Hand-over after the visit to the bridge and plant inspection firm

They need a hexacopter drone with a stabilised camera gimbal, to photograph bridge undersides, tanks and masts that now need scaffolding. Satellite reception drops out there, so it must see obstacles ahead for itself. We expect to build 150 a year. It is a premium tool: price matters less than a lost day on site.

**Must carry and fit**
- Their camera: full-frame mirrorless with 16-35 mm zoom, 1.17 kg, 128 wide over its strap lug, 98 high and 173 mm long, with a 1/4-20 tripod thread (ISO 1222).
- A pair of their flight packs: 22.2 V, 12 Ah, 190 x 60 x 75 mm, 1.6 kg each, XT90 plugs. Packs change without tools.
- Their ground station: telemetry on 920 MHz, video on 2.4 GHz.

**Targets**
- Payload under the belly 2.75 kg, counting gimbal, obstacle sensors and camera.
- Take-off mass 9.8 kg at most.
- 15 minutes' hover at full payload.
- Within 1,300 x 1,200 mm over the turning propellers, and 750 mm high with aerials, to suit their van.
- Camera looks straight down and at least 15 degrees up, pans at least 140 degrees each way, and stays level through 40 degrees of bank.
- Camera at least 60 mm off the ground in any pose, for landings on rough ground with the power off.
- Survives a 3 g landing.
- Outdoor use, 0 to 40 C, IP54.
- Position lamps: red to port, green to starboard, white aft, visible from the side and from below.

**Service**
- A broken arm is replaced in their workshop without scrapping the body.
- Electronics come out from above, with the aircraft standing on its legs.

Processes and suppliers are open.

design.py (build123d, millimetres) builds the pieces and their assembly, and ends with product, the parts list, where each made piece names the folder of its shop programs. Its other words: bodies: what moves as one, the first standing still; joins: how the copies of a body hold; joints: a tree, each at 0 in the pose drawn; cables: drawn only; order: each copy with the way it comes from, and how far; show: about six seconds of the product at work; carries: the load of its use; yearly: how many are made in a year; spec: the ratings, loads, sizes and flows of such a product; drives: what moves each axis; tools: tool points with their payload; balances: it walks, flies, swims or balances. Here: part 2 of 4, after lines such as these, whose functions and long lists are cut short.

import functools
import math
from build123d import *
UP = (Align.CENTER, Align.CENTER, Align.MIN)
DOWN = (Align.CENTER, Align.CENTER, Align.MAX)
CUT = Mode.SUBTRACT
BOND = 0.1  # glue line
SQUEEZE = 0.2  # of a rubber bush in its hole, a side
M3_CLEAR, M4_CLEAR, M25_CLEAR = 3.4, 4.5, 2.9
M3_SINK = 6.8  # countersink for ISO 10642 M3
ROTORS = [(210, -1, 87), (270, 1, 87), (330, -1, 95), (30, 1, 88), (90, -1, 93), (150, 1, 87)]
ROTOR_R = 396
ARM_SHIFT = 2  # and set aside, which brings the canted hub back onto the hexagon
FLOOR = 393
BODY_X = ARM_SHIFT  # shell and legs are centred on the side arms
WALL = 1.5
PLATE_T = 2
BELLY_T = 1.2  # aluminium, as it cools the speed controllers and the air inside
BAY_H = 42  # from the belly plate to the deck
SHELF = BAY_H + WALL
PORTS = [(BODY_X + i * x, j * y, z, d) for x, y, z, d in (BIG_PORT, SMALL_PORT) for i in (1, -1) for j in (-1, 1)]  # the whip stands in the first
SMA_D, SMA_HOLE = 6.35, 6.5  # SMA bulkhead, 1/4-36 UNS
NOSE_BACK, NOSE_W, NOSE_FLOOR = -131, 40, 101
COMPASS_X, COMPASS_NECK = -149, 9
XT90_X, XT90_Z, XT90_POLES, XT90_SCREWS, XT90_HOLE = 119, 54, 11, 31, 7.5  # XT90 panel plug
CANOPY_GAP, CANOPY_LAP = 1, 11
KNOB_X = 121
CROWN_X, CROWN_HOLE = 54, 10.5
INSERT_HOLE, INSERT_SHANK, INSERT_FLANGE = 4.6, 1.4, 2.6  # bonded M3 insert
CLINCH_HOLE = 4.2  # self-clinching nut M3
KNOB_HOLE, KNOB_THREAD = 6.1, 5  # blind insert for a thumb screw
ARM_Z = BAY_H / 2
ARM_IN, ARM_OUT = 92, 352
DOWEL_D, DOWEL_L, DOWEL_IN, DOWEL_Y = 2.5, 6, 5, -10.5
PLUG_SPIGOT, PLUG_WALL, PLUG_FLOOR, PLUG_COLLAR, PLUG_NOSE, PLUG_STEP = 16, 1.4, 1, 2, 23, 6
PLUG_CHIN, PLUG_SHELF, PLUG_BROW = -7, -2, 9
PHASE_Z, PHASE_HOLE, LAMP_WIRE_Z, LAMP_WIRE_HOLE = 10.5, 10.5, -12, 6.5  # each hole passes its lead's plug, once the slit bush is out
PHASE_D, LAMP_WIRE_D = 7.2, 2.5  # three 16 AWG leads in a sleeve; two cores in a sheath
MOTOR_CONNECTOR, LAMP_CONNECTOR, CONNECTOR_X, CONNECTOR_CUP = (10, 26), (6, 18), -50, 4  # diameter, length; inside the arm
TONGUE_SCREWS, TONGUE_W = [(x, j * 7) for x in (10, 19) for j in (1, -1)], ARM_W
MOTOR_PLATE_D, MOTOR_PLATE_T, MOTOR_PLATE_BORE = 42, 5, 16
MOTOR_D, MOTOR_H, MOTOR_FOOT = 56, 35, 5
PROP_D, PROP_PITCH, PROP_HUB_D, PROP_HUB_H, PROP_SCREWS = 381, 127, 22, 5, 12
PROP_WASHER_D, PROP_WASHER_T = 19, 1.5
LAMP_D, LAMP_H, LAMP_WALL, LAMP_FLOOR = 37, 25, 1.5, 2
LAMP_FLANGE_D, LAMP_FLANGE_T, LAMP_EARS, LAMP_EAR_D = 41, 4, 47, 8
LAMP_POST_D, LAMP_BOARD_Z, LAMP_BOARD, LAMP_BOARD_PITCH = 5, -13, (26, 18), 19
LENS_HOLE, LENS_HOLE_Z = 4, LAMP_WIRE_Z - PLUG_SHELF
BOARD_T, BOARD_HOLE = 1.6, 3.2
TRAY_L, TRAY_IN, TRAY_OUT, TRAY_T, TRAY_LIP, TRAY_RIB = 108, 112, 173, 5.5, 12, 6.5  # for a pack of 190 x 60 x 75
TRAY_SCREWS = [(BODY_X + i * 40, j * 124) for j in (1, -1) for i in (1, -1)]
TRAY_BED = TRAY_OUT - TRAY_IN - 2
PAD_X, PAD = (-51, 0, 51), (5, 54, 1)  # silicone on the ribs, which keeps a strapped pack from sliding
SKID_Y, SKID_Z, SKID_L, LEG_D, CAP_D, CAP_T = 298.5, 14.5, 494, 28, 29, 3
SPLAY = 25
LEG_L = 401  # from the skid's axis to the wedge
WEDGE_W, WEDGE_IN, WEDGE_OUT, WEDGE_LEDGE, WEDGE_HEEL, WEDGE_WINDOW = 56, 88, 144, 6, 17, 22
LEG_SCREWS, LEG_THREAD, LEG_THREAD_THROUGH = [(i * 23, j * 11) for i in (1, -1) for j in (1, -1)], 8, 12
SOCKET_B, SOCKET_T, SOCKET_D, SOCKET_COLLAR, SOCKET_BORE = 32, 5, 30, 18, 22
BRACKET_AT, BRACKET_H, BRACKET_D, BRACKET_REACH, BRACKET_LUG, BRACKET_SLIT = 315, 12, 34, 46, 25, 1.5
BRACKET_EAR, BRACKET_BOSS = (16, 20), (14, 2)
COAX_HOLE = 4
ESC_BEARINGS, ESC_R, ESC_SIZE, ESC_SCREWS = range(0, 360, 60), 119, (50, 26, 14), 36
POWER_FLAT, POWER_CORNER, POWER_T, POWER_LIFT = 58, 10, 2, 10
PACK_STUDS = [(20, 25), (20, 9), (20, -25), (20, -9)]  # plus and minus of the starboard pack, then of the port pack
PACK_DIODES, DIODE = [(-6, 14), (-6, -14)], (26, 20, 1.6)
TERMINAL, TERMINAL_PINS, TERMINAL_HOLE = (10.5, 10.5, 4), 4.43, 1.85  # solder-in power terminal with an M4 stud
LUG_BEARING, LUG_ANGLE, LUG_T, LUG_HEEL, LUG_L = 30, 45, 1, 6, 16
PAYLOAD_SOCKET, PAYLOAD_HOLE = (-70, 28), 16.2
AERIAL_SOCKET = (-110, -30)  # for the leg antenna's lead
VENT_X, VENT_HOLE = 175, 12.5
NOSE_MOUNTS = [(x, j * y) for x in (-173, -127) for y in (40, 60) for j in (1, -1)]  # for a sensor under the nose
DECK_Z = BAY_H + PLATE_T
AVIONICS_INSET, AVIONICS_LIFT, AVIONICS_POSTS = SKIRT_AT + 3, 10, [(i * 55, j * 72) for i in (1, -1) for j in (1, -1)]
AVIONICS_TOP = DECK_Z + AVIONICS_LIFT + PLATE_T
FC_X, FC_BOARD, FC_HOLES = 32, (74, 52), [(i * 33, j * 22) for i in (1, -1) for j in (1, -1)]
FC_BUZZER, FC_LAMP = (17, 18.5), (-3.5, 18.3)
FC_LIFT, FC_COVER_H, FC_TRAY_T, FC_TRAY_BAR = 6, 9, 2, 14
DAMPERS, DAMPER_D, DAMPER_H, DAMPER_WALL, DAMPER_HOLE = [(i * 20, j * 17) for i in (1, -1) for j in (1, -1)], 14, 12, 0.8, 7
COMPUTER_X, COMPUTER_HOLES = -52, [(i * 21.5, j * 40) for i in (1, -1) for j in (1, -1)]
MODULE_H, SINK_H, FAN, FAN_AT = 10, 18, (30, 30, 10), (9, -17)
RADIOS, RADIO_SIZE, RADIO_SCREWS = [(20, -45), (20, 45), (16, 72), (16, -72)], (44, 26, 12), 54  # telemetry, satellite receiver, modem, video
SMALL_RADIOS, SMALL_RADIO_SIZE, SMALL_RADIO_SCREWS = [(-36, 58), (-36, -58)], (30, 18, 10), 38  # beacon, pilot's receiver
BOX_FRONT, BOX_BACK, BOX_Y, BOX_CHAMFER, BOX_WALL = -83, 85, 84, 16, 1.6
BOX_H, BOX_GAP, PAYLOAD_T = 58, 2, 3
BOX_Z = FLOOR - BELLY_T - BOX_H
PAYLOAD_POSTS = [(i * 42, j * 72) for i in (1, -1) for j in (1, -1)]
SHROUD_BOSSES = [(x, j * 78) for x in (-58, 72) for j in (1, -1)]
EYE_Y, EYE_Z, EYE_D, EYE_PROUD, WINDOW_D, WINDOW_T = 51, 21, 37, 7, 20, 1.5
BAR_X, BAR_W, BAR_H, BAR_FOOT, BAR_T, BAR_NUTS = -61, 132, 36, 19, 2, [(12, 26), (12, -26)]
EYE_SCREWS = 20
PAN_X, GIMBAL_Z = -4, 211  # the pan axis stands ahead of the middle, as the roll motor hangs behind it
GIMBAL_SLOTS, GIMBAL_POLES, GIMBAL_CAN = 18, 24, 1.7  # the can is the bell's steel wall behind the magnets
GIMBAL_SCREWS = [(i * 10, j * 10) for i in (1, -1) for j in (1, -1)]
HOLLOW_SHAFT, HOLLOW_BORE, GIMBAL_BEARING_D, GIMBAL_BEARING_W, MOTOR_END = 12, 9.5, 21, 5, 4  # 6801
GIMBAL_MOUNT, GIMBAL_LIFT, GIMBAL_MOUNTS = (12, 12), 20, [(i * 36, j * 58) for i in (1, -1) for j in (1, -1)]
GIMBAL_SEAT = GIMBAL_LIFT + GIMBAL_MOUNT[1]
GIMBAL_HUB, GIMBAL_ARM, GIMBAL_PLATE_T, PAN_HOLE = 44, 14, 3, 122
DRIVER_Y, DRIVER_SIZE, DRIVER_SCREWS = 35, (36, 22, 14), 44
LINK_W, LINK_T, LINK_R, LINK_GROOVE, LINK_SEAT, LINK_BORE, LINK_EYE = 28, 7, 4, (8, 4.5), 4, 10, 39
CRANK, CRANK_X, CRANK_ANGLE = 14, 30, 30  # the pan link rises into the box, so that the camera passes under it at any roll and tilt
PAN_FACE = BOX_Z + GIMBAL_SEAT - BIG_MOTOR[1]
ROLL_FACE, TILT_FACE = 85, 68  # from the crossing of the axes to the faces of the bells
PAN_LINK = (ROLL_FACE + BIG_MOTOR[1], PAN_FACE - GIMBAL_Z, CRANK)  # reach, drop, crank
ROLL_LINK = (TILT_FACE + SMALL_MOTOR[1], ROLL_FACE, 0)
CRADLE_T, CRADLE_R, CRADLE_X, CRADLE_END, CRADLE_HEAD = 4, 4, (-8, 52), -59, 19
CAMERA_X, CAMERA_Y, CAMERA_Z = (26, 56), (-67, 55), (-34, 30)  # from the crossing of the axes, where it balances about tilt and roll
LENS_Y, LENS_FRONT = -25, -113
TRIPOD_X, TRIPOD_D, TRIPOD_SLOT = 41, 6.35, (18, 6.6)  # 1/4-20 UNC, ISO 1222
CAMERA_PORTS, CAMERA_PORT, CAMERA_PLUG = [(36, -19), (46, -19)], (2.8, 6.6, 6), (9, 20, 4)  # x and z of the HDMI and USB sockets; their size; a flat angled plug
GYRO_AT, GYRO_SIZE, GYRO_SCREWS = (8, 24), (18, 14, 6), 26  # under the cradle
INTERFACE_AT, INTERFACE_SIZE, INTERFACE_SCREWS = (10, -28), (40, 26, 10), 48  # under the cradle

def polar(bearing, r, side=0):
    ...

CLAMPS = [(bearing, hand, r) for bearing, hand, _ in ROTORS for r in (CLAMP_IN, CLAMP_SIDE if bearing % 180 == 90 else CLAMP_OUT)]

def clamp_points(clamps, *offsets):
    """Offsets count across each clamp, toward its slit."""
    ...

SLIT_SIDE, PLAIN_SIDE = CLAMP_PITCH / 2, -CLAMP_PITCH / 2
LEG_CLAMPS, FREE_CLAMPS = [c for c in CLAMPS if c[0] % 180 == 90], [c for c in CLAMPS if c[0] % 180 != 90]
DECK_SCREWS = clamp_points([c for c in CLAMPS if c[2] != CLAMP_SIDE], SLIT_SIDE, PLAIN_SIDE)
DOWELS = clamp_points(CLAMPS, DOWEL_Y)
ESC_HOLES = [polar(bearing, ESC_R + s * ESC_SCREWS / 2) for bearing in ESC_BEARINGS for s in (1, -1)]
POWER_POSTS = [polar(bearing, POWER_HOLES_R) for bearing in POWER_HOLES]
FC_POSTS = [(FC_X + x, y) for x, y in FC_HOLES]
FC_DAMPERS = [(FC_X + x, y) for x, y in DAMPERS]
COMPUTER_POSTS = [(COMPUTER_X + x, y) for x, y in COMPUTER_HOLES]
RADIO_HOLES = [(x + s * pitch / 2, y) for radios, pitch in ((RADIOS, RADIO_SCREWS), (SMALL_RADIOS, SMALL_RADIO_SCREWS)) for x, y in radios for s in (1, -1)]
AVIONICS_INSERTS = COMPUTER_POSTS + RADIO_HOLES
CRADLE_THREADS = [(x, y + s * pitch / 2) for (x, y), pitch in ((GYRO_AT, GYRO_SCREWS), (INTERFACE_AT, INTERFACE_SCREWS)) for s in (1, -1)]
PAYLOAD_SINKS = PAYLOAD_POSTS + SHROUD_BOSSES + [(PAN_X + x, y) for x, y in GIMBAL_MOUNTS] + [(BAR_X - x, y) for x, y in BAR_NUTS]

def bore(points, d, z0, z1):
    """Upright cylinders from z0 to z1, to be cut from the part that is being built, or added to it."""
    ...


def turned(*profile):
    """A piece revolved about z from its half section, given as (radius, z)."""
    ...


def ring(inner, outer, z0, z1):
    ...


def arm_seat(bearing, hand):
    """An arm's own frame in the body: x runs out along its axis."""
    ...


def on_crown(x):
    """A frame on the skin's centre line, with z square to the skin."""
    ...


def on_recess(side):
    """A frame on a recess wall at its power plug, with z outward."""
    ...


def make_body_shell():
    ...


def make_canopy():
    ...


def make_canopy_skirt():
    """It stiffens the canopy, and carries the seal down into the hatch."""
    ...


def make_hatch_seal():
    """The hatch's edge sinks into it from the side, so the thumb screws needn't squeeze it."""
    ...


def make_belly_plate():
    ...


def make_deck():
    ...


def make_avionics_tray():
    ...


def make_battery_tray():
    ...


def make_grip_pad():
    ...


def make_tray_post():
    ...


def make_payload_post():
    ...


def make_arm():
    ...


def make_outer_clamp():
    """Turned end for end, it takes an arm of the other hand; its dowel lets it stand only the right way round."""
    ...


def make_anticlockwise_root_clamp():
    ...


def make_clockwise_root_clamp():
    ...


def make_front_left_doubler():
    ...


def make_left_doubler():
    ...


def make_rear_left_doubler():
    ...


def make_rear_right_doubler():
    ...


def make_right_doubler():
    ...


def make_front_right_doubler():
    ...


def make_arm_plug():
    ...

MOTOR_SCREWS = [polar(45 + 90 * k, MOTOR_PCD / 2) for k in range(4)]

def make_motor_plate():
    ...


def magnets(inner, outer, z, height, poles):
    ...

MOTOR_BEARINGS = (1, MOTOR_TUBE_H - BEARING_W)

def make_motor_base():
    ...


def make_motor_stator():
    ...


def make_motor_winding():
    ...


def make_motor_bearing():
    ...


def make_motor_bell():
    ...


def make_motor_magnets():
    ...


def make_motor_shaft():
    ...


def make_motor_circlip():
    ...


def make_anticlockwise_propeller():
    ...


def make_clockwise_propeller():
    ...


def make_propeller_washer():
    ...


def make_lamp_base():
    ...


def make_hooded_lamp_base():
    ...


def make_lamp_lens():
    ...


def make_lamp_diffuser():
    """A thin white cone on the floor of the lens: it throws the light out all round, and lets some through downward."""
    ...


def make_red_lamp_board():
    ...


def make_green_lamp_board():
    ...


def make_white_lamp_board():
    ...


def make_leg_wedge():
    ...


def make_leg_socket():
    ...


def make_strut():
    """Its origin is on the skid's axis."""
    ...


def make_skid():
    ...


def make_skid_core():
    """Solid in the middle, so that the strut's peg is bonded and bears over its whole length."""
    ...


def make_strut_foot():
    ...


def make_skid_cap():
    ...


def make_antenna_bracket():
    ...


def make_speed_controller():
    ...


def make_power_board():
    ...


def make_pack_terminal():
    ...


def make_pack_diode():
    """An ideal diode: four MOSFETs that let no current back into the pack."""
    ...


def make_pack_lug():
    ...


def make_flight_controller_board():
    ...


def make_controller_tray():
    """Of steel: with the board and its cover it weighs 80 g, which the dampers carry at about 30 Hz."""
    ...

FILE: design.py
def make_damper_ball():
    """Hollow, with a neck at each end that is pulled into a 2 mm plate."""
    r, neck, middle = DAMPER_D / 2, DAMPER_HOLE / 2, DAMPER_H / 2
    collar, way = neck + 1.5, neck - 1.2
    end = [(collar - 1, 1.5), (collar, 1), (collar, 0), (neck, 0), (neck, -PLATE_T), (collar, -PLATE_T), (neck, -PLATE_T - 1.5), (way, -PLATE_T - 1.5), (way, 1.5)]
    other = [(x, DAMPER_H - z) for x, z in end]
    with BuildPart() as ball:
        with BuildSketch(Plane.XZ):
            with BuildLine():
                Polyline(*end)
                Polyline(*other)
                ThreePointArc(end[0], (r, middle), other[0])
                ThreePointArc(end[-1], (r - DAMPER_WALL, middle), other[-1])
            make_face()
        revolve(axis=Axis.Z)
    return ball.part


def make_controller_cover():
    """It stands on the board's corners; the plugs come in through its four sides."""
    length, width = FC_BOARD
    with BuildPart() as cover:
        with BuildSketch(Plane.XY.offset(-2 * BOARD_T)):
            RectangleRounded(length + 4, width + 4, 5)
        extrude(amount=2 * BOARD_T + FC_COVER_H)
        chamfer(cover.edges().group_by(Axis.Z)[-1], 1)
        with BuildSketch(Plane.XY.offset(-2 * BOARD_T)):
            RectangleRounded(length + 1, width + 1, 3.5)
        extrude(amount=2 * BOARD_T + FC_COVER_H - 1.5, mode=CUT)
        Box(2 * length, width - 15, FC_COVER_H - 3, align=UP, mode=CUT)
        Box(length - 22, 2 * width, FC_COVER_H - 3, align=UP, mode=CUT)
        add(bore(FC_HOLES, 6.5, 0, FC_COVER_H - 1))
        add(bore(FC_HOLES + [FC_LAMP], M3_CLEAR, 0, FC_COVER_H) + bore([FC_BUZZER], 6, 0, FC_COVER_H), mode=CUT)
    return cover.part


def make_vision_computer():
    with BuildPart() as computer:
        with BuildSketch():
            RectangleRounded(50, 87, 3)
        extrude(amount=BOARD_T)
        add(bore(COMPUTER_HOLES, 3.2, 0, BOARD_T), mode=CUT)
        with Locations((0, 0, BOARD_T)):
            Box(50, 70, MODULE_H, align=UP)  # module and sockets
    return computer.part


def make_computer_heat_sink():
    with BuildPart() as sink:
        Box(48, 66, SINK_H, align=UP)
        with Locations((0, 0, 3)), GridLocations(0, 5, 1, 13):
            Box(48, 3.6, SINK_H, align=UP, mode=CUT)
    return sink.part


def make_computer_fan():
    side, _, height = FAN
    with BuildPart() as fan:
        with BuildSketch():
            RectangleRounded(side, side, 2.5)
            Circle(side / 2 - 1, mode=CUT)
            Circle(side / 4)
            with PolarLocations(0, 2, 45, 180):
                Rectangle(side, 1.5)
        extrude(amount=height)
    return fan.part


def cased_module(size, pitch):
    """A unit in its case, with an ear at each end."""
    with BuildPart() as case:
        Box(*size, align=UP)
        fillet(case.edges().filter_by(Axis.Z), 2)
        chamfer(case.edges().group_by(Axis.Z)[-1], 0.8)
        with BuildSketch():
            SlotCenterToCenter(pitch, 8)
        extrude(amount=2)
        add(bore([(s * pitch / 2, 0) for s in (1, -1)], M3_CLEAR, 0, 2), mode=CUT)
    return case.part


def make_radio():
    return cased_module(RADIO_SIZE, RADIO_SCREWS)


def make_small_radio():
    return cased_module(SMALL_RADIO_SIZE, SMALL_RADIO_SCREWS)


def make_gimbal_driver():
    return cased_module(DRIVER_SIZE, DRIVER_SCREWS)


def make_gimbal_gyro():
    return cased_module(GYRO_SIZE, GYRO_SCREWS)


def make_camera_interface():
    return cased_module(INTERFACE_SIZE, INTERFACE_SCREWS)


def make_compass():
    with BuildPart() as case:
        with BuildSketch():
            RectangleRounded(28, 30, 3)
        extrude(amount=8)
        extrude(case.faces().sort_by(Axis.Z)[-1], amount=3, taper=40)
        Cylinder(COMPASS_NECK / 2 - BOND, 3, align=DOWN)  # its lead and plug pass the same hole
    return case.part


def make_satellite_antenna():
    with BuildPart() as puck:
        Cylinder(15, 8, align=UP)
        fillet(puck.edges().group_by(Axis.Z)[-1], 3)
        Cylinder(5, 10, align=DOWN)
    return puck.part


def make_antenna_seal():
    return ring(CROWN_HOLE, 28, -1.5, 0)


def make_antenna_socket():
    """SMA bulkhead socket; its flange lies under z = 0."""
    with BuildPart() as socket:
        with BuildSketch():
            RegularPolygon(4.5, 6, major_radius=False)
        extrude(amount=-2)
        Cylinder(SMA_D / 2, 10, align=UP)
        Cylinder(COAX_HOLE / 2, 8, align=DOWN)
    return socket.part


def make_aerial_plug():
    """SMA plug on the leg antenna's lead."""
    with BuildPart() as plug:
        add(nut(SMA_D, 8, 7))
        with Locations((0, 0, 7)):
            Cylinder(3.5, 2, align=UP)
            Cylinder(1.5, 7, align=UP)
    return plug.part


def make_whip_antenna():
    return turned((SMA_D / 2, 0), (5, 0), (5, 9), (3.8, 11), (3.8, 44), (2.7, 46), (2.5, 190), (1.5, 191), (0, 191), (0, 6.5), (SMA_D / 2, 6.5))


def make_socket_cap():
    """It hangs on its strap while the whip is on."""
    with BuildPart() as cap:
        add(ring(SMA_D + 0.1, 11, 0, 1))
        with BuildSketch(Plane.XZ):
            with BuildLine():
                FilletPolyline((5, 0.5), (8, 0.5), (8, 11), (18, 11), (22, 6), radius=2.5)
            trace(line_width=1)
        extrude(amount=1.5, both=True)
        with Locations(Pos(21, 0, 7) * Rot(0, 140, 0)):
            add(turned((0, 0), (4, 0), (4, 7), (3, 7), (3, 1.5), (0, 1.5)))
    return cap.part


def make_leg_antenna():
    """Hinged dipole, folded down along its -x."""
    knuckle = 13
    with BuildPart() as antenna:
        Cylinder(5.5, knuckle, align=UP)
        with Locations((0, 0, knuckle)):
            Cylinder(10, 12, rotation=(90, 0, 0))
        fillet(antenna.edges().filter_by(GeomType.CIRCLE).filter_by(lambda e: e.radius == 10 and e.is_closed), 2)
        with Locations(Pos(0, 0, knuckle) * Rot(0, -82, 0)):
            add(turned((0, 0), (5.5, 0), (5.5, 22), (4.5, 25), (4.5, 71), (3, 73), (0, 73)))
        Cylinder(SMA_D / 2, 10.5, align=UP, mode=CUT)
    return antenna.part


def make_port_plug():
    r = SMA_HOLE / 2
    return turned((0, 2), (6, 2), (7, 1), (7, 0), (r + 0.1, 0), (r + 0.1, -WALL), (r + 0.6, -WALL - 0.3), (r - 0.6, -WALL - 3), (0, -WALL - 3))


def make_power_plug():
    """XT90 panel plug, with its solder cups through the wall."""
    with BuildPart() as plug:
        with BuildSketch():
            SlotCenterToCenter(XT90_SCREWS, 9)
        extrude(amount=2.5)
        with BuildSketch() as shroud:
            Rectangle(23, 12)
            chamfer(shroud.vertices().group_by(Axis.X)[-1], 3)  # keyed end: on an XT90 it is the minus pole, and the square end is plus
        extrude(amount=16)
        with BuildSketch(Plane.XY.offset(5)):
            add(shroud.sketch)
            offset(amount=-1.2, kind=Kind.INTERSECTION)
        extrude(amount=11, mode=CUT)
        poles = [(s * XT90_POLES / 2, 0) for s in (1, -1)]
        add(bore(poles, 4.5, 5, 14) + bore(poles, 6, -7, 0))
        add(bore([(s * XT90_SCREWS / 2, 0) for s in (1, -1)], 3.2, 0, 2.5), mode=CUT)
    return plug.part


def make_breather():
    """The barometer's static port: open to the air through four side holes, with a dust gauze that is not drawn."""
    with BuildPart() as breather:
        with BuildSketch():
            RegularPolygon(8.5, 6, major_radius=False)
        extrude(amount=3)
        Cylinder(7, 9, align=UP)
        Cylinder(6, 9, align=DOWN)
        add(bore([(0, 0)], 8, -9, 7.5), mode=CUT)
        with Locations((0, 0, 5.5)), PolarLocations(0, 2, 45, 180):
            Cylinder(1.5, 14, rotation=(0, 90, 0), mode=CUT)
    return breather.part


SOCKET_FLANGE, PLUG_DROP, PLUG_OUTLET = 2.5, 11, 14


def make_payload_socket():
    """Its flange lies under z = 0, on a gasket; the plug screws onto the barrel below."""
    return turned((0, 8), (8, 8), (8, 0), (10, 0), (10, -SOCKET_FLANGE), (7, -SOCKET_FLANGE), (7, -SOCKET_FLANGE - 6), (0, -SOCKET_FLANGE - 6))


def make_payload_plug():
    """Angled, with its outlet along -y."""
    with BuildPart() as plug:
        add(turned((7, 0), (8.5, 0), (8.5, -7), (7.5, -7), (7.5, -PLUG_DROP - 4), (6.5, -PLUG_DROP - 5), (0, -PLUG_DROP - 5), (0, -6.5), (7, -6.5)))
        with Locations((0, -PLUG_OUTLET / 2, -PLUG_DROP)):
            Cylinder(4.5, PLUG_OUTLET, rotation=(90, 0, 0))
    return plug.part


def inline_connector(size, lead):
    """A plug in its socket, with a cup at each end for the leads."""
    d, length = size
    r, middle = d / 2, length / 2
    half = [(0, CONNECTOR_CUP), (lead / 2, CONNECTOR_CUP), (lead / 2, 0), (r - 0.6, 0), (r, 2), (r, middle - 0.3)]
    return turned(*half, (r - 0.3, middle), *[(x, length - z) for x, z in reversed(half)])


def make_motor_connector():
    return inline_connector(MOTOR_CONNECTOR, PHASE_D)


def make_lamp_connector():
    return inline_connector(LAMP_CONNECTOR, LAMP_WIRE_D)


def bush(hole, lead, length):
    """A rubber sleeve that is squeezed between a lead and its hole."""
    r = hole / 2 + SQUEEZE
    return turned((lead / 2, 0), (r, 0), (r, length - 0.5), (r - 0.5, length), (lead / 2, length))


def make_phase_bush():
    return bush(PHASE_HOLE, PHASE_D, 6)


def make_lamp_wire_bush():
    return bush(LAMP_WIRE_HOLE, LAMP_WIRE_D, 12)


def make_lens_bush():
    return bush(LENS_HOLE, LAMP_WIRE_D, 3)


def make_arm_stopper():
    return bush(LAMP_WIRE_HOLE, 0, 12)


def flanged_bush(length):
    r = LINK_BORE / 2 + SQUEEZE
    return turned((r - 1, -length), (r, -length), (r, 0), (r + 2, 0), (r + 2, 1), (r - 0.5, 1), (r - 1, 0.5))


def make_gimbal_bush():
    return flanged_bush(GIMBAL_PLATE_T)


def make_cradle_bush():
    return flanged_bush(CRADLE_T)


MOUNT_THREAD = 5.5


def make_gimbal_mount():
    """Tapped M3 on top, with a stud below."""
    d, height = GIMBAL_MOUNT
    with BuildPart() as mount:
        add(turned((0, 0), (d / 2, 0), (d / 2, 1.5), (d / 2 - 1, height / 2), (d / 2, height - 1.5), (d / 2, height), (0, height)))
        Cylinder(1.5, STUD, align=DOWN)
        add(bore([(0, 0)], 3, height - MOUNT_THREAD, height), mode=CUT)
    return mount.part


# ---- Sensor box

def box_outline(grow):
    a, b, y, c = BOX_FRONT, BOX_BACK, BOX_Y, BOX_CHAMFER
    with BuildSketch() as outline:
        Polygon((a, c - y), (a + c, -y), (b, -y), (b, y), (a + c, y), (a, y - c), align=None)
        fillet(outline.vertices(), 5)
        if grow:
            offset(amount=grow)
    return outline.sketch


def make_payload_plate():
    with BuildPart() as plate:
        with BuildSketch():
            add(box_outline(1))
            with Locations((PAN_X, 0)):
                Circle(PAN_HOLE / 2, mode=CUT)
        extrude(amount=-PAYLOAD_T)
        with Locations(*[Pos(x, y, -PAYLOAD_T) * Rot(180, 0, 0) for x, y in PAYLOAD_SINKS]):
            CounterSinkHole(M3_CLEAR / 2, M3_SINK / 2, counter_sink_angle=90)
    return plate.part


EYES = [Pos(BOX_FRONT, s * EYE_Y, EYE_Z) * Rot(0, -90, 0) for s in (1, -1)]


def make_sensor_shroud():
    r, pane = EYE_D / 2, WINDOW_D / 2 + 0.2
    with BuildPart() as shroud:
        with BuildSketch():
            add(box_outline(0))
            add(box_outline(-BOX_WALL), mode=CUT)
        extrude(amount=BOX_H - BOX_GAP)
        add(bore(SHROUD_BOSSES, 10, 0, 9))
        add(bore(SHROUD_BOSSES, 4, 0, 7), mode=CUT)
        with Locations(*EYES):
            add(turned((0, -1), (r - 1.5, -1), (r, 0), (r, EYE_PROUD - 1), (r - 1, EYE_PROUD), (0, EYE_PROUD)))
            add(turned((0, -BOX_WALL), (pane - 2, -BOX_WALL), (pane - 2, 0), (pane, 0), (pane, WINDOW_T + 0.5), (r - 3.5, EYE_PROUD), (0, EYE_PROUD)), mode=CUT)
    return shroud.part


def make_window():
    return turned((0, 0), (WINDOW_D / 2, 0), (WINDOW_D / 2, WINDOW_T), (0, WINDOW_T))


BAR_HOLES = [(s * EYE_Y + k * EYE_SCREWS / 2, EYE_Z) for s in (1, -1) for k in (1, -1)]
BAR_WINDOW, BAR_WIRE = (56, 14), 8


def make_stereo_bar():
    with BuildPart() as bar:
        with BuildSketch(Plane.XZ) as side:
            Polygon((0, 0), (BAR_FOOT, 0), (BAR_FOOT, BAR_T), (BAR_T, BAR_T), (BAR_T, BAR_H), (0, BAR_H), align=None)
            fillet([v for v in side.vertices() if v.X == v.Y == BAR_T], BAR_T)
            fillet([v for v in side.vertices() if v.X == v.Y == 0], 2 * BAR_T)
        extrude(amount=BAR_W / 2, both=True)
        with BuildSketch(Plane.YZ):
            with Locations(*BAR_HOLES):
                Circle(M3_CLEAR / 2)
            with Locations((EYE_Y, EYE_Z), (-EYE_Y, EYE_Z)):
                Circle(BAR_WIRE / 2)
            with Locations((0, EYE_Z)):
                SlotOverall(*BAR_WINDOW)
        extrude(amount=BAR_T, mode=CUT)
        add(bore(BAR_NUTS, CLINCH_HOLE, 0, BAR_T), mode=CUT)
    return bar.part


def make_stereo_camera():
    with BuildPart() as camera:
        with BuildSketch():
            RectangleRounded(28, 28, 3)
        extrude(amount=10)
        Cylinder(7, BAR_X - BAR_T - BOX_FRONT - BOX_WALL - 0.5, align=UP)
        add(bore([(0, s * EYE_SCREWS / 2) for s in (1, -1)], 3, 0, 5), mode=CUT)
    return camera.part


# ---- Gimbal

def make_gimbal_plate():
    with BuildPart() as plate:
        with BuildSketch() as outline:
            Circle(GIMBAL_HUB / 2)
            for corner in GIMBAL_MOUNTS[:2]:
                SlotCenterPoint((0, 0), corner, GIMBAL_ARM)
            fillet([v for v in outline.vertices() if v.Y and math.hypot(v.X, v.Y) < GIMBAL_HUB / 2 + 0.1], 4)
            Circle(LINK_BORE / 2, mode=CUT)
            with Locations(*GIMBAL_MOUNTS):
                Circle(M3_CLEAR / 2, mode=CUT)
            with Locations(*GIMBAL_SCREWS):
                Circle(M25_CLEAR / 2, mode=CUT)
            with Locations(*[(s * DRIVER_SCREWS / 2, DRIVER_Y) for s in (1, -1)]):
                Circle(1.5, mode=CUT)  # M3
        extrude(amount=GIMBAL_PLATE_T)
    return plate.part


STOP_PIN, STOP_H, OVERRUN = 2, 2, 1


def gimbal_base(d, length):
    r, seat, top = d / 2, GIMBAL_BEARING_D / 2, length - MOTOR_END - 0.5
    with BuildPart() as base:
        add(turned((seat, 0), (r - 0.5, 0), (r, 0.5), (r, MOTOR_END), (seat + 2, MOTOR_END), (seat + 2, top), (seat, top), (seat, top - GIMBAL_BEARING_W), (seat - 0.8, top - GIMBAL_BEARING_W), (seat - 0.8, 1 + GIMBAL_BEARING_W), (seat, 1 + GIMBAL_BEARING_W)))
        add(bore([(r - STOP_PIN / 2 - 0.1, 0)], STOP_PIN, MOTOR_END, MOTOR_END + STOP_H))  # stop pin
        add(bore(GIMBAL_SCREWS, 2.5, 0, MOTOR_END), mode=CUT)
    return base.part


def gimbal_stack(d, length):
    """Hub, diameter, foot, height and teeth of a gimbal motor's stator."""
    return GIMBAL_BEARING_D + 4, d - 6, MOTOR_END + 2.5, length - 2 * MOTOR_END - 4, GIMBAL_SLOTS


def gimbal_magnets(d, length):
    _, outer, z, height, _ = gimbal_stack(d, length)
    return magnets(outer + 0.6, d - 2 * GIMBAL_CAN, z, height + 1, GIMBAL_POLES)


def gimbal_encoder(d, _):
    """A ring board whose Hall sensors read the magnets."""
    return ring(GIMBAL_BEARING_D + 12, d - 5, MOTOR_END, MOTOR_END + 0.8)


def gimbal_bell(d, length, travel):
    """With its hollow shaft, and a notch in its skirt that meets the stop pin a degree past each end of the travel."""
    r, shaft, lid = d / 2, HOLLOW_SHAFT / 2, length - MOTOR_END
    more = OVERRUN + math.degrees(math.asin(STOP_PIN / (d - STOP_PIN)))
    start, end = travel[0] - more, travel[1] + more
    with BuildPart() as bell:
        add(turned((HOLLOW_BORE / 2, 0.3), (shaft + 0.6, 0.3), (shaft + 0.6, 1), (shaft, 1), (shaft, lid - 0.5), (shaft + 0.6, lid - 0.5), (shaft + 0.6, lid), (r - GIMBAL_CAN, lid), (r - GIMBAL_CAN, MOTOR_END + 0.4), (r, MOTOR_END + 0.4), (r, length - 1), (r - 1, length), (HOLLOW_BORE / 2, length)))
        with BuildSketch(Plane.XZ.rotated((0, 0, -end))):
            with Locations((r, MOTOR_END)):
                Rectangle(4, STOP_H + 0.3, align=(Align.CENTER, Align.MIN))
        revolve(axis=Axis.Z, revolution_arc=end - start, mode=CUT)
        add(bore(GIMBAL_SCREWS, 2.5, lid, length), mode=CUT)
    return bell.part


GROOVE_CUTTER = 25
GROOVE_LIFT = GROOVE_CUTTER / 2 - LINK_GROOVE[1]
GROOVE_BEND = LINK_R + LINK_T + GROOVE_LIFT


def link_corners(reach, crank, out):
    """Place and radius of each corner of a line that runs this far outside the link's outer face."""
    lean, radius = math.radians(CRANK_ANGLE), LINK_R + LINK_T + out
    knee = CRANK_X + (LINK_T + out) * math.tan(lean / 2)
    step = {(knee, out): radius, (knee + crank / math.tan(lean), out - crank): 2 * GROOVE_BEND - radius} if crank else {}
    return {**step, (reach + LINK_T + out, out - crank): radius}


def link_profile(reach, drop, crank):
    """An L: the bell lies on its top at the origin, and the next motor stands on the inner face of its leg."""
    inner, outer = (link_corners(reach, crank, out) for out in (-LINK_T, 0))
    with BuildSketch() as profile:
        Polygon((-LINK_W / 2, 0), (-LINK_W / 2, -LINK_T), *inner, (reach, -drop - LINK_W / 2), (reach + LINK_T, -drop - LINK_W / 2), *reversed(outer), align=None)
        for corner, radius in {**inner, **outer}.items():
            fillet(profile.vertices().sort_by_distance(corner)[0], radius)
    return profile.sketch


def link_seats(reach, drop, _):
    """Frames on the two faces that the screws enter, with z outward."""
    return Pos(0, 0, -LINK_T) * Rot(180, 0, 0), Pos(reach + LINK_T, 0, -drop) * Rot(0, 90, 0)


def link_groove(reach, drop, crank):
    """The cable's groove along the outside, as a slotting cutter leaves it."""
    with BuildLine() as path:
        FilletPolyline((0, GROOVE_LIFT), *link_corners(reach, crank, GROOVE_LIFT), (reach + LINK_T + GROOVE_LIFT, -drop), radius=GROOVE_BEND)
    return path.wire()


def gimbal_link(*size):
    with BuildPart() as link:
        with BuildSketch(Plane.XZ):
            add(link_profile(*size))
        extrude(amount=LINK_W / 2, both=True)
        with BuildSketch(Plane.XZ):
            SlotArc(link_groove(*size), GROOVE_CUTTER)
        extrude(amount=LINK_GROOVE[0] / 2, both=True, mode=CUT)
        for seat in link_seats(*size):
            with Locations(seat):
                Hole(LINK_BORE / 2, LINK_T)
                with Locations(*GIMBAL_SCREWS):
                    CounterBoreHole(M25_CLEAR / 2, 2.5, LINK_T - LINK_SEAT, LINK_T)
        with Locations(link_seats(*size)[1] * Pos(-LINK_EYE, 0, 0)):
            Hole(LINK_BORE / 2, LINK_T)  # for the next motor's lead
    return link.part


def make_pan_link():
    return gimbal_link(*PAN_LINK)


def make_roll_link():
    return gimbal_link(*ROLL_LINK)


CRADLE_Z = CAMERA_Z[0] - CRADLE_T
CRADLE_SHOULDER = -22


def make_camera_cradle():
    """Its origin is where the gimbal's axes cross."""
    inner = TILT_FACE - CRADLE_T
    with BuildPart() as cradle:
        with BuildSketch(Plane.YZ.offset(-CRADLE_HEAD)) as side:
            Polygon((CRADLE_END, CRADLE_Z), (TILT_FACE, CRADLE_Z), (TILT_FACE, CRADLE_HEAD), (inner, CRADLE_HEAD), (inner, CAMERA_Z[0]), (CRADLE_END, CAMERA_Z[0]), align=None)
            fillet([v for v in side.vertices() if (v.X, v.Y) == (inner, CAMERA_Z[0])], CRADLE_R)
            fillet([v for v in side.vertices() if (v.X, v.Y) == (TILT_FACE, CRADLE_Z)], CRADLE_R + CRADLE_T)
        extrude(amount=CRADLE_HEAD + CRADLE_X[1])
        with BuildSketch(Plane.XZ):
            add(cradle_upright())
            Polygon((CRADLE_X[0], CRADLE_Z), (CRADLE_X[1], CRADLE_Z), (CRADLE_X[1], CRADLE_SHOULDER), (CRADLE_X[0], CRADLE_SHOULDER), align=None)
        extrude(amount=TILT_FACE, both=True, mode=Mode.INTERSECT)
        with BuildSketch(Plane.XY.offset(CRADLE_Z)):
            with Locations((TRIPOD_X - 2, LENS_Y)):
                SlotOverall(*TRIPOD_SLOT)  # to balance the camera
            with Locations(*CRADLE_THREADS):
                Circle(1.5)  # M3
        extrude(amount=CRADLE_T, mode=CUT)
    return cradle.part


def cradle_upright():
    with BuildSketch() as upright:
        Polygon((CRADLE_X[0], CRADLE_SHOULDER), (CRADLE_X[1], CRADLE_SHOULDER), (9, CRADLE_HEAD - 2.5), (CRADLE_X[0], 0), align=None)
        Circle(CRADLE_HEAD)
        Circle(LINK_BORE / 2, mode=CUT)
        with Locations(*GIMBAL_SCREWS):
            Circle(M25_CLEAR / 2, mode=CUT)
    return upright.sketch


def bayonet():
    """The lens's E-mount flange, 46.1 at the throat."""
    return turned((0, 0), (23.05, 0), (23.05, -2), (24.5, -2), (24.5, -4), (0, -4))


CAMERA_SOCKETS = [Pos(x, CAMERA_Y[0], z) * Rot(90, 0, 0) for x, z in CAMERA_PORTS]


def make_camera():
    (front, back), (left, right), (bottom, top) = CAMERA_X, CAMERA_Y, CAMERA_Z
    with BuildPart() as camera:
        with BuildSketch(Plane.XY.offset(bottom)) as outline:
            Polygon((front, left), (back, left), (back, right), (front - 26, right), (front - 26, right - 30), (front, right - 34), align=None)
            fillet(outline.vertices().group_by(Axis.X)[0], 11)  # grip
            fillet([v for v in outline.vertices() if v.X > front - 1], 4)
        extrude(amount=top - bottom)
        fillet(camera.edges().group_by(Axis.Z)[-1], 2)
        with BuildSketch(Plane.XY.offset(top - 2)):
            with Locations((front + 13, LENS_Y)):
                Rectangle(32, 42)
        with BuildSketch(Plane.XY.offset(56)):
            with Locations((front + 12, LENS_Y)):
                Rectangle(16, 22)
        loft()  # viewfinder
        with BuildSketch(Plane.YZ.offset(back - 8)):
            with Locations((LENS_Y, 36)):
                RectangleRounded(30, 15, 6)
        extrude(amount=12)  # eyecup
        with Locations((back, left + 48, -7)):
            Box(6, 76, 48)  # screen
        add(bore([(back - 14, right - 42), (back - 12, right - 14)], 19, top, top + 6) + bore([(front - 14, right - 14)], 11, top, top + 4))  # dials and release
        with Locations(Pos(front, LENS_Y, 0) * Rot(0, -90, 0)):
            Cylinder(31, 6, align=UP)  # mount
            add(Pos(0, 0, 6) * bayonet(), mode=CUT)
        with Locations(((front + back) / 2, left, 5)):
            Box(16, 1.6, 22)  # cover of the sound ports
        with Locations(*CAMERA_SOCKETS):
            Box(*CAMERA_PORT, align=DOWN, mode=CUT)
        with Locations((front + 9, left - 2, top - 7)):
            Cylinder(3, 7, rotation=(90, 0, 0))  # strap lug
        add(bore([(TRIPOD_X, LENS_Y)], TRIPOD_D, bottom, bottom + 6.5), mode=CUT)
    return camera.part


def make_camera_plug():
    with BuildPart() as plug:
        Box(*CAMERA_PLUG, align=UP)
        chamfer(plug.edges().group_by(Axis.Z)[-1], 1)
        Box(CAMERA_PORT[0] + 0.04, *CAMERA_PORT[1:], align=DOWN)  # gripped by the socket's springs
    return plug.part


LENS_L = CAMERA_X[0] - 6 - LENS_FRONT


def make_camera_lens():
    with BuildPart() as lens:
        add(turned((0, 0), (31, 0), (32.5, 2), (32.5, 26), (37, 32), (37, 42), (38.5, 43), (38.5, 64), (37.5, 65), (37.5, 82), (39.5, 84), (39.5, 104), (38.5, 105), (38.5, 114), (42, 118), (42, LENS_L - 1), (41, LENS_L), (38, LENS_L), (38, LENS_L - 4), (31, LENS_L - 4), (27, LENS_L - 10), (28, LENS_L - 11), (28, LENS_L - 14), (0, LENS_L - 14)))
        add(bayonet())
        for z, r, length in ((45, 38.5, 17), (86, 39.5, 16)):
            with Locations((0, 0, z)), PolarLocations(r, 48):
                Box(1, 1.6, length, align=UP, mode=CUT)  # zoom and focus rings
        with Locations(Pos(0, -37, 73) * Rot(90, 0, 0)):
            Cylinder(5, 5)  # focus hold button
        with Locations((0, -32, 14)):
            Box(16, 4, 12)  # switch
    return lens.part


def make_front_element():
    with BuildPart() as glass:
        with BuildSketch(Plane.XZ):
            with BuildLine():
                Polyline((0, LENS_L - 5), (0, LENS_L - 14), (28, LENS_L - 14), (28, LENS_L - 11), (27, LENS_L - 10))
                TangentArc((0, LENS_L - 5), (27, LENS_L - 10), tangent=(1, 0))
            make_face()
        revolve(axis=Axis.Z)
    return glass.part

# ---- Fasteners

@functools.cache
def screw(standard, d, length):
    r, tip = d / 2, d / 8
    head = {"ISO4762": [(r, 0), (0.75 * d + 0.5, 0), (0.75 * d + 0.5, 0.9 * d), (0.75 * d + 0.2, d), (0, d)],
            "ISO7380": [(r, 0), (0.95 * d, 0), (0.95 * d, 0.1 * d), (0.75 * d, 0.38 * d), (0.42 * d, 0.55 * d), (0, 0.55 * d)],
            "ISO10642": [(r, -0.62 * d), (1.12 * d, 0), (0, 0)],
            "TAPPING": [(r, 0), (0.95 * d, 0), (0.95 * d, 0.5 * d), (0.6 * d, 0.8 * d), (0, 0.8 * d)]}[standard]
    with BuildPart() as piece:
        add(turned((0, -length), (r - tip, -length), (r, tip - length), *head))
        with BuildSketch(Plane.XY.offset(head[-1][1])):
            RegularPolygon(d / 3, 6, major_radius=False)
        extrude(amount=-0.4 * d, mode=CUT)
    return piece.part


def nut(d, flats, height):
    with BuildPart() as piece:
        with BuildSketch():
            RegularPolygon(flats / 2, 6, major_radius=False)
            Circle(d / 2, mode=CUT)
        extrude(amount=height)
    return piece.part


def lock_nut(d, flats, metal, height):
    with BuildPart() as piece:
        add(nut(d, flats, metal))
        add(ring(d, flats - 0.5, metal, height))
    return piece.part


def make_clamp_dowel():
    r = DOWEL_D / 2
    return turned((0, 0), (r - 0.2, 0), (r, 0.2), (r, DOWEL_L - 0.2), (r - 0.2, DOWEL_L), (0, DOWEL_L))


def make_thumb_screw():
    with BuildPart() as piece:
        add(turned((0, -8), (1.5, -8), (1.5, 0), (3, 0), (3, 1.5), (4, 1.5), (4, 4.5), (3.5, 5), (0, 5)))
        with Locations((0, 0, 1.5)), PolarLocations(4, 16):
            Cylinder(0.35, 4, align=UP, mode=CUT)
    return piece.part


def make_camera_screw():
    with BuildPart() as piece:
        add(turned((0, -9), (TRIPOD_D / 2, -9), (TRIPOD_D / 2, 0), (7, 0), (7, 2.5), (6, 3), (0, 3)))
        with Locations((0, 0, 3)):
            Box(14, 1.6, 1.5, align=DOWN, mode=CUT)
    return piece.part


def make_plate_insert():
    r = INSERT_HOLE / 2 - 0.05
    return turned((1.5, -INSERT_FLANGE), (3.5, -INSERT_FLANGE), (3.5, 0), (r, 0), (r, INSERT_SHANK), (1.5, INSERT_SHANK))


def make_shell_insert():
    """It is blind, as it stands outside the seal. Its shank is proud of the shell, and the canopy is screwed down onto it."""
    r, top, end = KNOB_HOLE / 2 - 0.05, WALL + CANOPY_GAP, -KNOB_THREAD - 1
    return turned((0, end), (2.5, end), (2.5, -1.2), (4.5, -1.2), (4.5, 0), (r, 0), (r, top), (1.5, top), (1.5, -KNOB_THREAD), (0, -KNOB_THREAD))


def make_clinch_nut():
    return turned((1.5, -0.9), (CLINCH_HOLE / 2, -0.9), (CLINCH_HOLE / 2, 0), (3.15, 0), (3.15, 1.5), (1.5, 1.5))


STANDOFF_FLATS, STUD, STUD_UNDERCUT, STUD_HOLE = 5.5, 6, 0.75, 4.5


def hexagon_bar(length):
    with BuildPart() as bar:
        Cylinder(0.59 * STANDOFF_FLATS, length, align=UP)
        chamfer(bar.edges().filter_by(GeomType.CIRCLE), 0.4)
        with BuildSketch():
            RegularPolygon(STANDOFF_FLATS / 2, 6, major_radius=False, rotation=30)
        extrude(amount=length, mode=Mode.INTERSECT)
    return bar.part


def tapped_standoff(length):
    with BuildPart() as standoff:
        add(hexagon_bar(length))
        Cylinder(1.5, length, align=UP, mode=CUT)
    return standoff.part


def stud_standoff(length):
    with BuildPart() as standoff:
        add(hexagon_bar(length))
        add(bore([(0, 0)], 3, length - STUD_HOLE, length), mode=CUT)
        add(turned((0, 0), (1.2, 0), (1.2, -STUD_UNDERCUT), (1.5, -STUD_UNDERCUT), (1.5, 0.3 - STUD), (1.2, -STUD), (0, -STUD)))
    return standoff.part


# ---- Places

def spread(frame, points, z=0, flip=False):
    return [frame * Pos(x, y, z) * Rot(180 * flip, 0, 0) for x, y in points]


def each(frames, points, z=0, flip=False):
    return [place for frame in frames for place in spread(frame, points, z, flip)]


def pair(pitch, across=True):
    return [(0, s * pitch / 2) if across else (s * pitch / 2, 0) for s in (1, -1)]


FLIP = Rot(180, 0, 0)
BODY = Pos(0, 0, FLOOR)
SEATS = [BODY * arm_seat(bearing, hand) for bearing, hand, _ in ROTORS]
CLAMP_PLACES = [BODY * Pos(*polar(bearing, r, hand * ARM_SHIFT), ARM_Z) * Rot(0, 0, bearing) for bearing, hand, r in CLAMPS]
PLUGS = [seat * Pos(ARM_OUT, 0, 0) for seat in SEATS]
PLATES = [seat * Pos(ROTOR_R, 0, PLUG_SHELF) for seat in SEATS]
MOTORS = [plate * Pos(0, 0, MOTOR_PLATE_T) for plate in PLATES]
BELLS = [motor * Rot(0, 0, angle) for motor, (_, _, angle) in zip(MOTORS, ROTORS)]
HUBS = [bell * Pos(0, 0, MOTOR_H) for bell in BELLS]
LIT, UNLIT = (1, 4, 2, 3), (0, 5)  # the rotors with a lamp: port, starboard and the rear pair
LAMPS = [PLATES[k] for k in LIT]
LAMP_BOARDS = [lamp * Pos(0, 0, LAMP_BOARD_Z) * Rot(0, 0, 90) * FLIP for lamp in LAMPS]
SIDES = [Pos(BODY_X, 0, 0) * Rot(0, 0, turn) for turn in (180, 0)]
TRAYS = [side * Pos(0, TRAY_IN, FLOOR + SHELF) for side in SIDES]
LEGS = [side * Pos(0, SKID_Y, SKID_Z) * Rot(SPLAY, 0, 0) for side in SIDES]
LEFT_STRUT = LEGS[0] * Rot(0, 0, 180)
BRACKET = LEFT_STRUT * Pos(0, 0, BRACKET_AT)
LEG_SOCKET = BRACKET * Pos(BRACKET_REACH + 2, 0, 0) * Rot(0, 90, 0) * Rot(0, 0, 180)
WHIP = BODY * Pos(*PORTS[0][:3])
POWER_PLUGS = [BODY * on_recess(side) for side in (1, -1)]
KNOBS = [BODY * on_crown(s * KNOB_X) for s in (-1, 1)]
CROWN = BODY * on_crown(CROWN_X)
COMPASS = BODY * Pos(COMPASS_X, 0, NOSE_FLOOR)
ESCS = [BODY * Rot(0, 0, bearing - 30) * Pos(ESC_R, 0, 0) for bearing, _, _ in ROTORS]
POWER_TOP = POWER_LIFT + POWER_T
LUGS = [BODY * Pos(x, y, POWER_TOP + TERMINAL[2]) * Rot(0, 0, math.copysign(LUG_BEARING, y)) for x, y in PACK_STUDS]
AERIAL = BODY * Pos(*AERIAL_SOCKET) * FLIP
AERIAL_PLUG = AERIAL * Pos(0, 0, BELLY_T + 2.5)
PAYLOAD_PLUG = BODY * Pos(*PAYLOAD_SOCKET, -BELLY_T - SOCKET_FLANGE)
FC_TRAY_Z = AVIONICS_TOP + DAMPER_H
FC_Z = FC_TRAY_Z + FC_TRAY_T + FC_LIFT
COMPUTER_Z = AVIONICS_TOP + FC_LIFT
HEAT_SINK = BODY * Pos(COMPUTER_X, 0, COMPUTER_Z + BOARD_T + MODULE_H)
BOX = Pos(0, 0, BOX_Z)
BAR = BOX * Pos(BAR_X, 0, 0) * Rot(0, 0, 180)
STEREO = [BAR * Pos(BAR_T, s * EYE_Y, EYE_Z) * Rot(0, 90, 0) for s in (1, -1)]
GIMBAL = BOX * Pos(PAN_X, 0, GIMBAL_SEAT)
DRIVER = GIMBAL * Pos(0, DRIVER_Y, GIMBAL_PLATE_T)
CROSS = Pos(PAN_X, 0, GIMBAL_Z)
PAN_ARM = Pos(PAN_X, 0, PAN_FACE)
ROLL_ARM = CROSS * Plane((ROLL_FACE, 0, 0), x_dir=(0, 1, 0), z_dir=(1, 0, 0)).location
BIG_MOTORS = [GIMBAL * FLIP, CROSS * Pos(PAN_LINK[0], 0, 0) * Rot(0, -90, 0)]
TILT_MOTOR = CROSS * Pos(0, ROLL_LINK[0], 0) * Rot(90, 0, 0)
GYRO, INTERFACE = (CROSS * Pos(*place, CRADLE_Z) * Rot(0, 0, 90) * FLIP for place in (GYRO_AT, INTERFACE_AT))
LENS = CROSS * Pos(LENS_FRONT + LENS_L, LENS_Y, 0) * Rot(0, -90, 0)
LINK_SEATS = [arm * seat for arm, size in ((PAN_ARM, PAN_LINK), (ROLL_ARM, ROLL_LINK)) for seat in link_seats(*size)]


def copies(piece, places):
    return [place * piece for place in places]


def through_plug(z, x=PLUG_FLOOR):
    return Pos(x, 0, z) * Rot(0, 90, 0)


def bearing_places(motors, length):
    return [motor * Pos(0, 0, z) for motor in motors for z in (1, length - MOTOR_END - 0.5 - GIMBAL_BEARING_W)]


if __name__ == "__main__":
    shorter, short, medium, long, longer = (screw("ISO7380", 3, length) for length in (5, 6, 8, 10, 12))
    sunk = screw("ISO10642", 3, 8)
    assembly = Compound(children=[
        BODY * make_belly_plate(),  # Belly plate-1
        BODY * make_body_shell(),  # Body shell-1
        BODY * make_canopy(),  # Canopy-1
        BODY * make_canopy_skirt(),  # Canopy skirt-1
        BODY * make_hatch_seal(),  # Hatch seal-1
        BODY * Pos(0, 0, BAY_H) * make_deck(),  # Deck-1
        *copies(make_thumb_screw(), each(KNOBS, [(0, 0)], CANOPY_GAP + WALL)),  # Thumb screw
        *copies(make_shell_insert(), each(KNOBS, [(0, 0)], -WALL)),  # Shell insert
        *copies(make_clinch_nut(), spread(BODY, NOSE_MOUNTS)),  # Belly nut
        *copies(make_plate_insert(), spread(BODY, AVIONICS_POSTS, BAY_H)),  # Deck insert
        *copies(stud_standoff(AVIONICS_LIFT), spread(BODY, AVIONICS_POSTS, DECK_Z)),  # Avionics standoff
        BODY * Pos(0, 0, DECK_Z + AVIONICS_LIFT) * make_avionics_tray(),  # Avionics tray-1
        *copies(make_plate_insert(), spread(BODY, AVIONICS_INSERTS, DECK_Z + AVIONICS_LIFT)),  # Avionics insert
        *copies(short, spread(BODY, AVIONICS_POSTS, AVIONICS_TOP)),  # Avionics screw
        *copies(short, spread(BODY, NOSE_MOUNTS, -BELLY_T, True)),  # Blanking screw
        BODY * Pos(*PAYLOAD_SOCKET, -BELLY_T) * make_payload_socket(),  # Payload socket-1
        BODY * Pos(*PAYLOAD_SOCKET) * nut(16, 19, 3),  # Payload nut-1
        PAYLOAD_PLUG * make_payload_plug(),  # Payload plug-1
        BODY * Pos(VENT_X, 0, -BELLY_T) * FLIP * make_breather(),  # Breather-1
        BODY * Pos(VENT_X, 0, 0) * nut(12, 17, 4),  # Breather nut-1
        *copies(make_port_plug(), [BODY * Pos(x, y, z) for x, y, z, _ in PORTS[1:]]),  # Port plug
        *copies(make_battery_tray(), TRAYS),  # Battery tray
        *copies(make_grip_pad(), each(TRAYS, [(x, TRAY_BED / 2) for x in PAD_X], TRAY_RIB)),  # Grip pad
        *copies(make_tray_post(), spread(BODY, TRAY_SCREWS)),  # Tray post
        *copies(longer, spread(BODY, TRAY_SCREWS, SHELF + TRAY_T)),  # Tray screw
        *copies(medium, spread(BODY, clamp_points(FREE_CLAMPS, PLAIN_SIDE) + TRAY_SCREWS, -BELLY_T, True)),  # Belly screw
        *copies(screw("ISO7380", 3, 20), spread(BODY, clamp_points(FREE_CLAMPS, SLIT_SIDE), -BELLY_T, True)),  # Pinch screw
        *copies(medium, spread(BODY, DECK_SCREWS, DECK_Z)),  # Deck screw
        *copies(make_clockwise_root_clamp(), CLAMP_PLACES[0::4]),  # Clockwise root clamp
        *copies(make_anticlockwise_root_clamp(), CLAMP_PLACES[2::4]),  # Anticlockwise root clamp
        *copies(make_outer_clamp(), [place * Rot(0, 0, 90 - 90 * hand) for place, (_, hand, _) in zip(CLAMP_PLACES[1::2], ROTORS)]),  # Outer clamp
        *copies(make_clamp_dowel(), spread(BODY, DOWELS, DOWEL_IN - DOWEL_L)),  # Clamp dowel
        *copies(make_arm(), [seat * Pos(ARM_IN, 0, 0) for seat in SEATS]),  # Arm
        BODY * make_front_left_doubler(),  # Front left doubler-1
        BODY * make_left_doubler(),  # Left doubler-1
        BODY * make_rear_left_doubler(),  # Rear left doubler-1
        BODY * make_rear_right_doubler(),  # Rear right doubler-1
        BODY * make_right_doubler(),  # Right doubler-1
        BODY * make_front_right_doubler(),  # Front right doubler-1
        *copies(make_arm_plug(), PLUGS),  # Arm plug
        *copies(make_motor_connector(), [plug * through_plug(PHASE_Z, CONNECTOR_X) for plug in PLUGS]),  # Motor connector
        *copies(make_lamp_connector(), [PLUGS[k] * through_plug(LAMP_WIRE_Z, CONNECTOR_X) for k in LIT]),  # Lamp connector
        *copies(make_phase_bush(), [plug * through_plug(PHASE_Z) for plug in PLUGS]),  # Phase bush
        *copies(make_lamp_wire_bush(), [PLUGS[k] * through_plug(LAMP_WIRE_Z) for k in LIT]),  # Lamp wire bush
        *copies(make_arm_stopper(), [PLUGS[k] * through_plug(LAMP_WIRE_Z) for k in UNLIT]),  # Arm stopper
        *copies(make_motor_plate(), PLATES),  # Motor plate
        *copies(longer, each(PLUGS, TONGUE_SCREWS, PLUG_SHELF + MOTOR_PLATE_T)),  # Tongue screw, thread lock
        *copies(long, each(PLATES, MOTOR_SCREWS, flip=True)),  # Motor screw, thread lock
        *copies(make_motor_base(), MOTORS),  # Motor base
        *copies(make_motor_stator(), MOTORS),  # Motor stator
        *copies(make_motor_winding(), MOTORS),  # Motor winding
        *copies(make_motor_bearing(), [motor * Pos(0, 0, z) for motor in MOTORS for z in MOTOR_BEARINGS]),  # Motor bearing
        *copies(make_motor_bell(), BELLS),  # Motor bell
        *copies(make_motor_magnets(), BELLS),  # Motor magnets
        *copies(make_motor_shaft(), BELLS),  # Motor shaft
        *copies(make_motor_circlip(), BELLS),  # Motor circlip
        *copies(make_clockwise_propeller(), HUBS[0::2]),  # Clockwise propeller
        *copies(make_anticlockwise_propeller(), HUBS[1::2]),  # Anticlockwise propeller
        *copies(make_propeller_washer(), each(HUBS, [(0, 0)], PROP_HUB_H)),  # Propeller washer
        *copies(longer, each(HUBS, pair(PROP_SCREWS), PROP_HUB_H + PROP_WASHER_T)),  # Propeller screw, thread lock
        *copies(make_lamp_base(), LAMPS[:2]),  # Lamp base
        *copies(make_hooded_lamp_base(), LAMPS[2:]),  # Hooded lamp base
        *copies(make_lamp_lens(), each(LAMPS, [(0, 0)], -LAMP_FLANGE_T)),  # Lamp lens
        *copies(make_lamp_diffuser(), each(LAMPS, [(0, 0)], LAMP_FLOOR - LAMP_FLANGE_T - LAMP_H)),  # Lamp diffuser
        *copies(make_lens_bush(), [lamp * through_plug(LENS_HOLE_Z, -LAMP_D / 2 - 0.2) for lamp in LAMPS]),  # Lens bush
        LAMP_BOARDS[0] * make_red_lamp_board(),  # Red lamp board-1
        LAMP_BOARDS[1] * make_green_lamp_board(),  # Green lamp board-1
        *copies(make_white_lamp_board(), LAMP_BOARDS[2:]),  # White lamp board
        *copies(screw("TAPPING", 2.2, 6.5), each(LAMP_BOARDS, pair(LAMP_BOARD_PITCH, False), BOARD_T)),  # Lamp board screw
        *copies(medium, each(LAMPS, pair(LAMP_EARS), -LAMP_FLANGE_T, True)),  # Lamp screw, thread lock
        *copies(make_leg_wedge(), [side * Pos(0, WEDGE_IN, FLOOR - BELLY_T) for side in SIDES]),  # Leg wedge
        *copies(screw("ISO4762", 3, 14), spread(BODY, clamp_points(LEG_CLAMPS, PLAIN_SIDE), -BELLY_T - WEDGE_LEDGE, True)),  # Wedge screw, thread lock
        *copies(screw("ISO4762", 3, 25), spread(BODY, clamp_points(LEG_CLAMPS, SLIT_SIDE), -BELLY_T - WEDGE_LEDGE, True)),  # Wedge pinch screw, thread lock
        *copies(make_leg_socket(), each(LEGS, [(0, 0)], LEG_L)),  # Leg socket
        *copies(screw("ISO4762", 4, 10), each(LEGS, LEG_SCREWS, LEG_L - SOCKET_T, True)),  # Leg screw, thread lock
        *copies(make_strut(), LEGS),  # Strut
        *copies(make_strut_foot(), LEGS),  # Strut foot
        *copies(make_skid(), LEGS),  # Skid
        *copies(make_skid_core(), [leg * Rot(0, 90, 0) for leg in LEGS]),  # Skid core
        *copies(make_skid_cap(), [leg * Rot(0, s * 90, 0) * Pos(0, 0, SKID_L / 2) for leg in LEGS for s in (1, -1)]),  # Skid cap
        BRACKET * make_antenna_bracket(),  # Antenna bracket-1
        BRACKET * Pos(-BRACKET_LUG, -BRACKET_H / 2 - BRACKET_BOSS[1], 0) * Rot(90, 0, 0) * screw("ISO4762", 3, 20),  # Bracket screw-1
        BRACKET * Pos(-BRACKET_LUG, BRACKET_H / 2, 0) * Rot(-90, 0, 0) * lock_nut(3, 5.5, 2.4, 4),  # Bracket nut-1
        *copies(make_antenna_socket(), [WHIP * Pos(0, 0, -WALL), LEG_SOCKET, AERIAL]),  # Antenna socket
        *copies(nut(SMA_D, 8, 2), [WHIP, AERIAL * Pos(0, 0, BELLY_T)]),  # Socket nut
        AERIAL_PLUG * make_aerial_plug(),  # Aerial plug-1
        WHIP * Pos(0, 0, 2) * make_socket_cap(),  # Socket cap-1
        WHIP * Pos(0, 0, 3) * make_whip_antenna(),  # Whip antenna-1
        LEG_SOCKET * make_leg_antenna(),  # Leg antenna-1
        CROWN * Pos(0, 0, CANOPY_GAP + WALL + 1) * make_satellite_antenna(),  # Satellite antenna-1
        CROWN * Pos(0, 0, CANOPY_GAP + WALL + 1) * make_antenna_seal(),  # Antenna seal-1
        CROWN * Pos(0, 0, CANOPY_GAP - 0.2) * FLIP * nut(10, 13, 3),  # Antenna nut-1
        COMPASS * make_compass(),  # Compass-1
        *copies(make_power_plug(), POWER_PLUGS),  # Power plug
        *copies(long, each(POWER_PLUGS, pair(XT90_SCREWS, False), 2.5)),  # Plug screw
        *copies(lock_nut(3, 5.5, 2.4, 4), each(POWER_PLUGS, pair(XT90_SCREWS, False), -WALL, True)),  # Plug nut
        *copies(make_speed_controller(), ESCS),  # Speed controller
        *copies(short, spread(BODY, ESC_HOLES, -BELLY_T, True)),  # Speed controller screw
        *copies(tapped_standoff(POWER_LIFT), spread(BODY, POWER_POSTS)),  # Power standoff
        BODY * Pos(0, 0, POWER_LIFT) * make_power_board(),  # Power board-1
        *copies(short, spread(BODY, POWER_POSTS, -BELLY_T, True) + spread(BODY, POWER_POSTS, POWER_TOP)),  # Power board screw
        *copies(make_pack_terminal(), spread(BODY, PACK_STUDS, POWER_TOP)),  # Pack terminal
        *copies(make_pack_diode(), spread(BODY, PACK_DIODES, POWER_TOP)),  # Pack diode
        *copies(make_pack_lug(), LUGS),  # Pack lug
        *copies(lock_nut(4, 7, 3.2, 5), each(LUGS, [(0, 0)], LUG_T)),  # Lug nut
        *copies(make_damper_ball(), spread(BODY, FC_DAMPERS, AVIONICS_TOP)),  # Damper ball
        BODY * Pos(FC_X, 0, FC_TRAY_Z) * make_controller_tray(),  # Controller tray-1
        *copies(stud_standoff(FC_LIFT), spread(BODY, FC_POSTS, FC_TRAY_Z + FC_TRAY_T) + spread(BODY, COMPUTER_POSTS, AVIONICS_TOP)),  # Standoff
        BODY * Pos(FC_X, 0, FC_Z) * make_flight_controller_board(),  # Flight controller board-1
        BODY * Pos(FC_X, 0, FC_Z + BOARD_T) * make_controller_cover(),  # Controller cover-1
        *copies(screw("ISO4762", 3, 14), spread(BODY, FC_POSTS, FC_Z + BOARD_T + FC_COVER_H)),  # Cover screw
        BODY * Pos(COMPUTER_X, 0, COMPUTER_Z) * make_vision_computer(),  # Vision computer-1
        HEAT_SINK * make_computer_heat_sink(),  # Computer heat sink-1
        HEAT_SINK * Pos(*FAN_AT, SINK_H) * make_computer_fan(),  # Computer fan-1
        *copies(shorter, spread(BODY, COMPUTER_POSTS, COMPUTER_Z + BOARD_T)),  # Computer screw
        *copies(short, spread(BODY, RADIO_HOLES, AVIONICS_TOP + 2)),  # Module screw
        BODY * Pos(*RADIOS[0], AVIONICS_TOP) * make_radio(),  # Telemetry radio-1
        BODY * Pos(*RADIOS[1], AVIONICS_TOP) * make_radio(),  # Satellite receiver-1
        BODY * Pos(*RADIOS[2], AVIONICS_TOP) * make_radio(),  # Cellular modem-1
        BODY * Pos(*RADIOS[3], AVIONICS_TOP) * make_radio(),  # Video radio-1
        BODY * Pos(*SMALL_RADIOS[0], AVIONICS_TOP) * make_small_radio(),  # Identification beacon-1
        BODY * Pos(*SMALL_RADIOS[1], AVIONICS_TOP) * make_small_radio(),  # Pilot receiver-1
        *copies(make_payload_post(), spread(BOX, PAYLOAD_POSTS)),  # Payload post
        *copies(medium, spread(BODY, PAYLOAD_POSTS)),  # Post screw
        BOX * make_payload_plate(),  # Payload plate-1
        *copies(sunk, spread(BOX, PAYLOAD_SINKS, -PAYLOAD_T, True)),  # Payload screw
        BOX * make_sensor_shroud(),  # Sensor shroud-1
        *copies(ring(3, 4, -6, 0), spread(BOX, SHROUD_BOSSES, flip=True)),  # Shroud insert
        *copies(make_window(), [BOX * eye for eye in EYES]),  # Window
        BAR * make_stereo_bar(),  # Stereo bar-1
        *copies(make_clinch_nut(), spread(BAR, BAR_NUTS, BAR_T)),  # Clinch nut
        *copies(make_stereo_camera(), STEREO),  # Stereo camera
        *copies(short, each(STEREO, pair(EYE_SCREWS), -BAR_T, True)),  # Stereo screw
        *copies(tapped_standoff(GIMBAL_LIFT), spread(GIMBAL, GIMBAL_MOUNTS, -GIMBAL_SEAT)),  # Gimbal standoff
        *copies(make_gimbal_mount(), spread(GIMBAL, GIMBAL_MOUNTS, -GIMBAL_MOUNT[1])),  # Gimbal mount
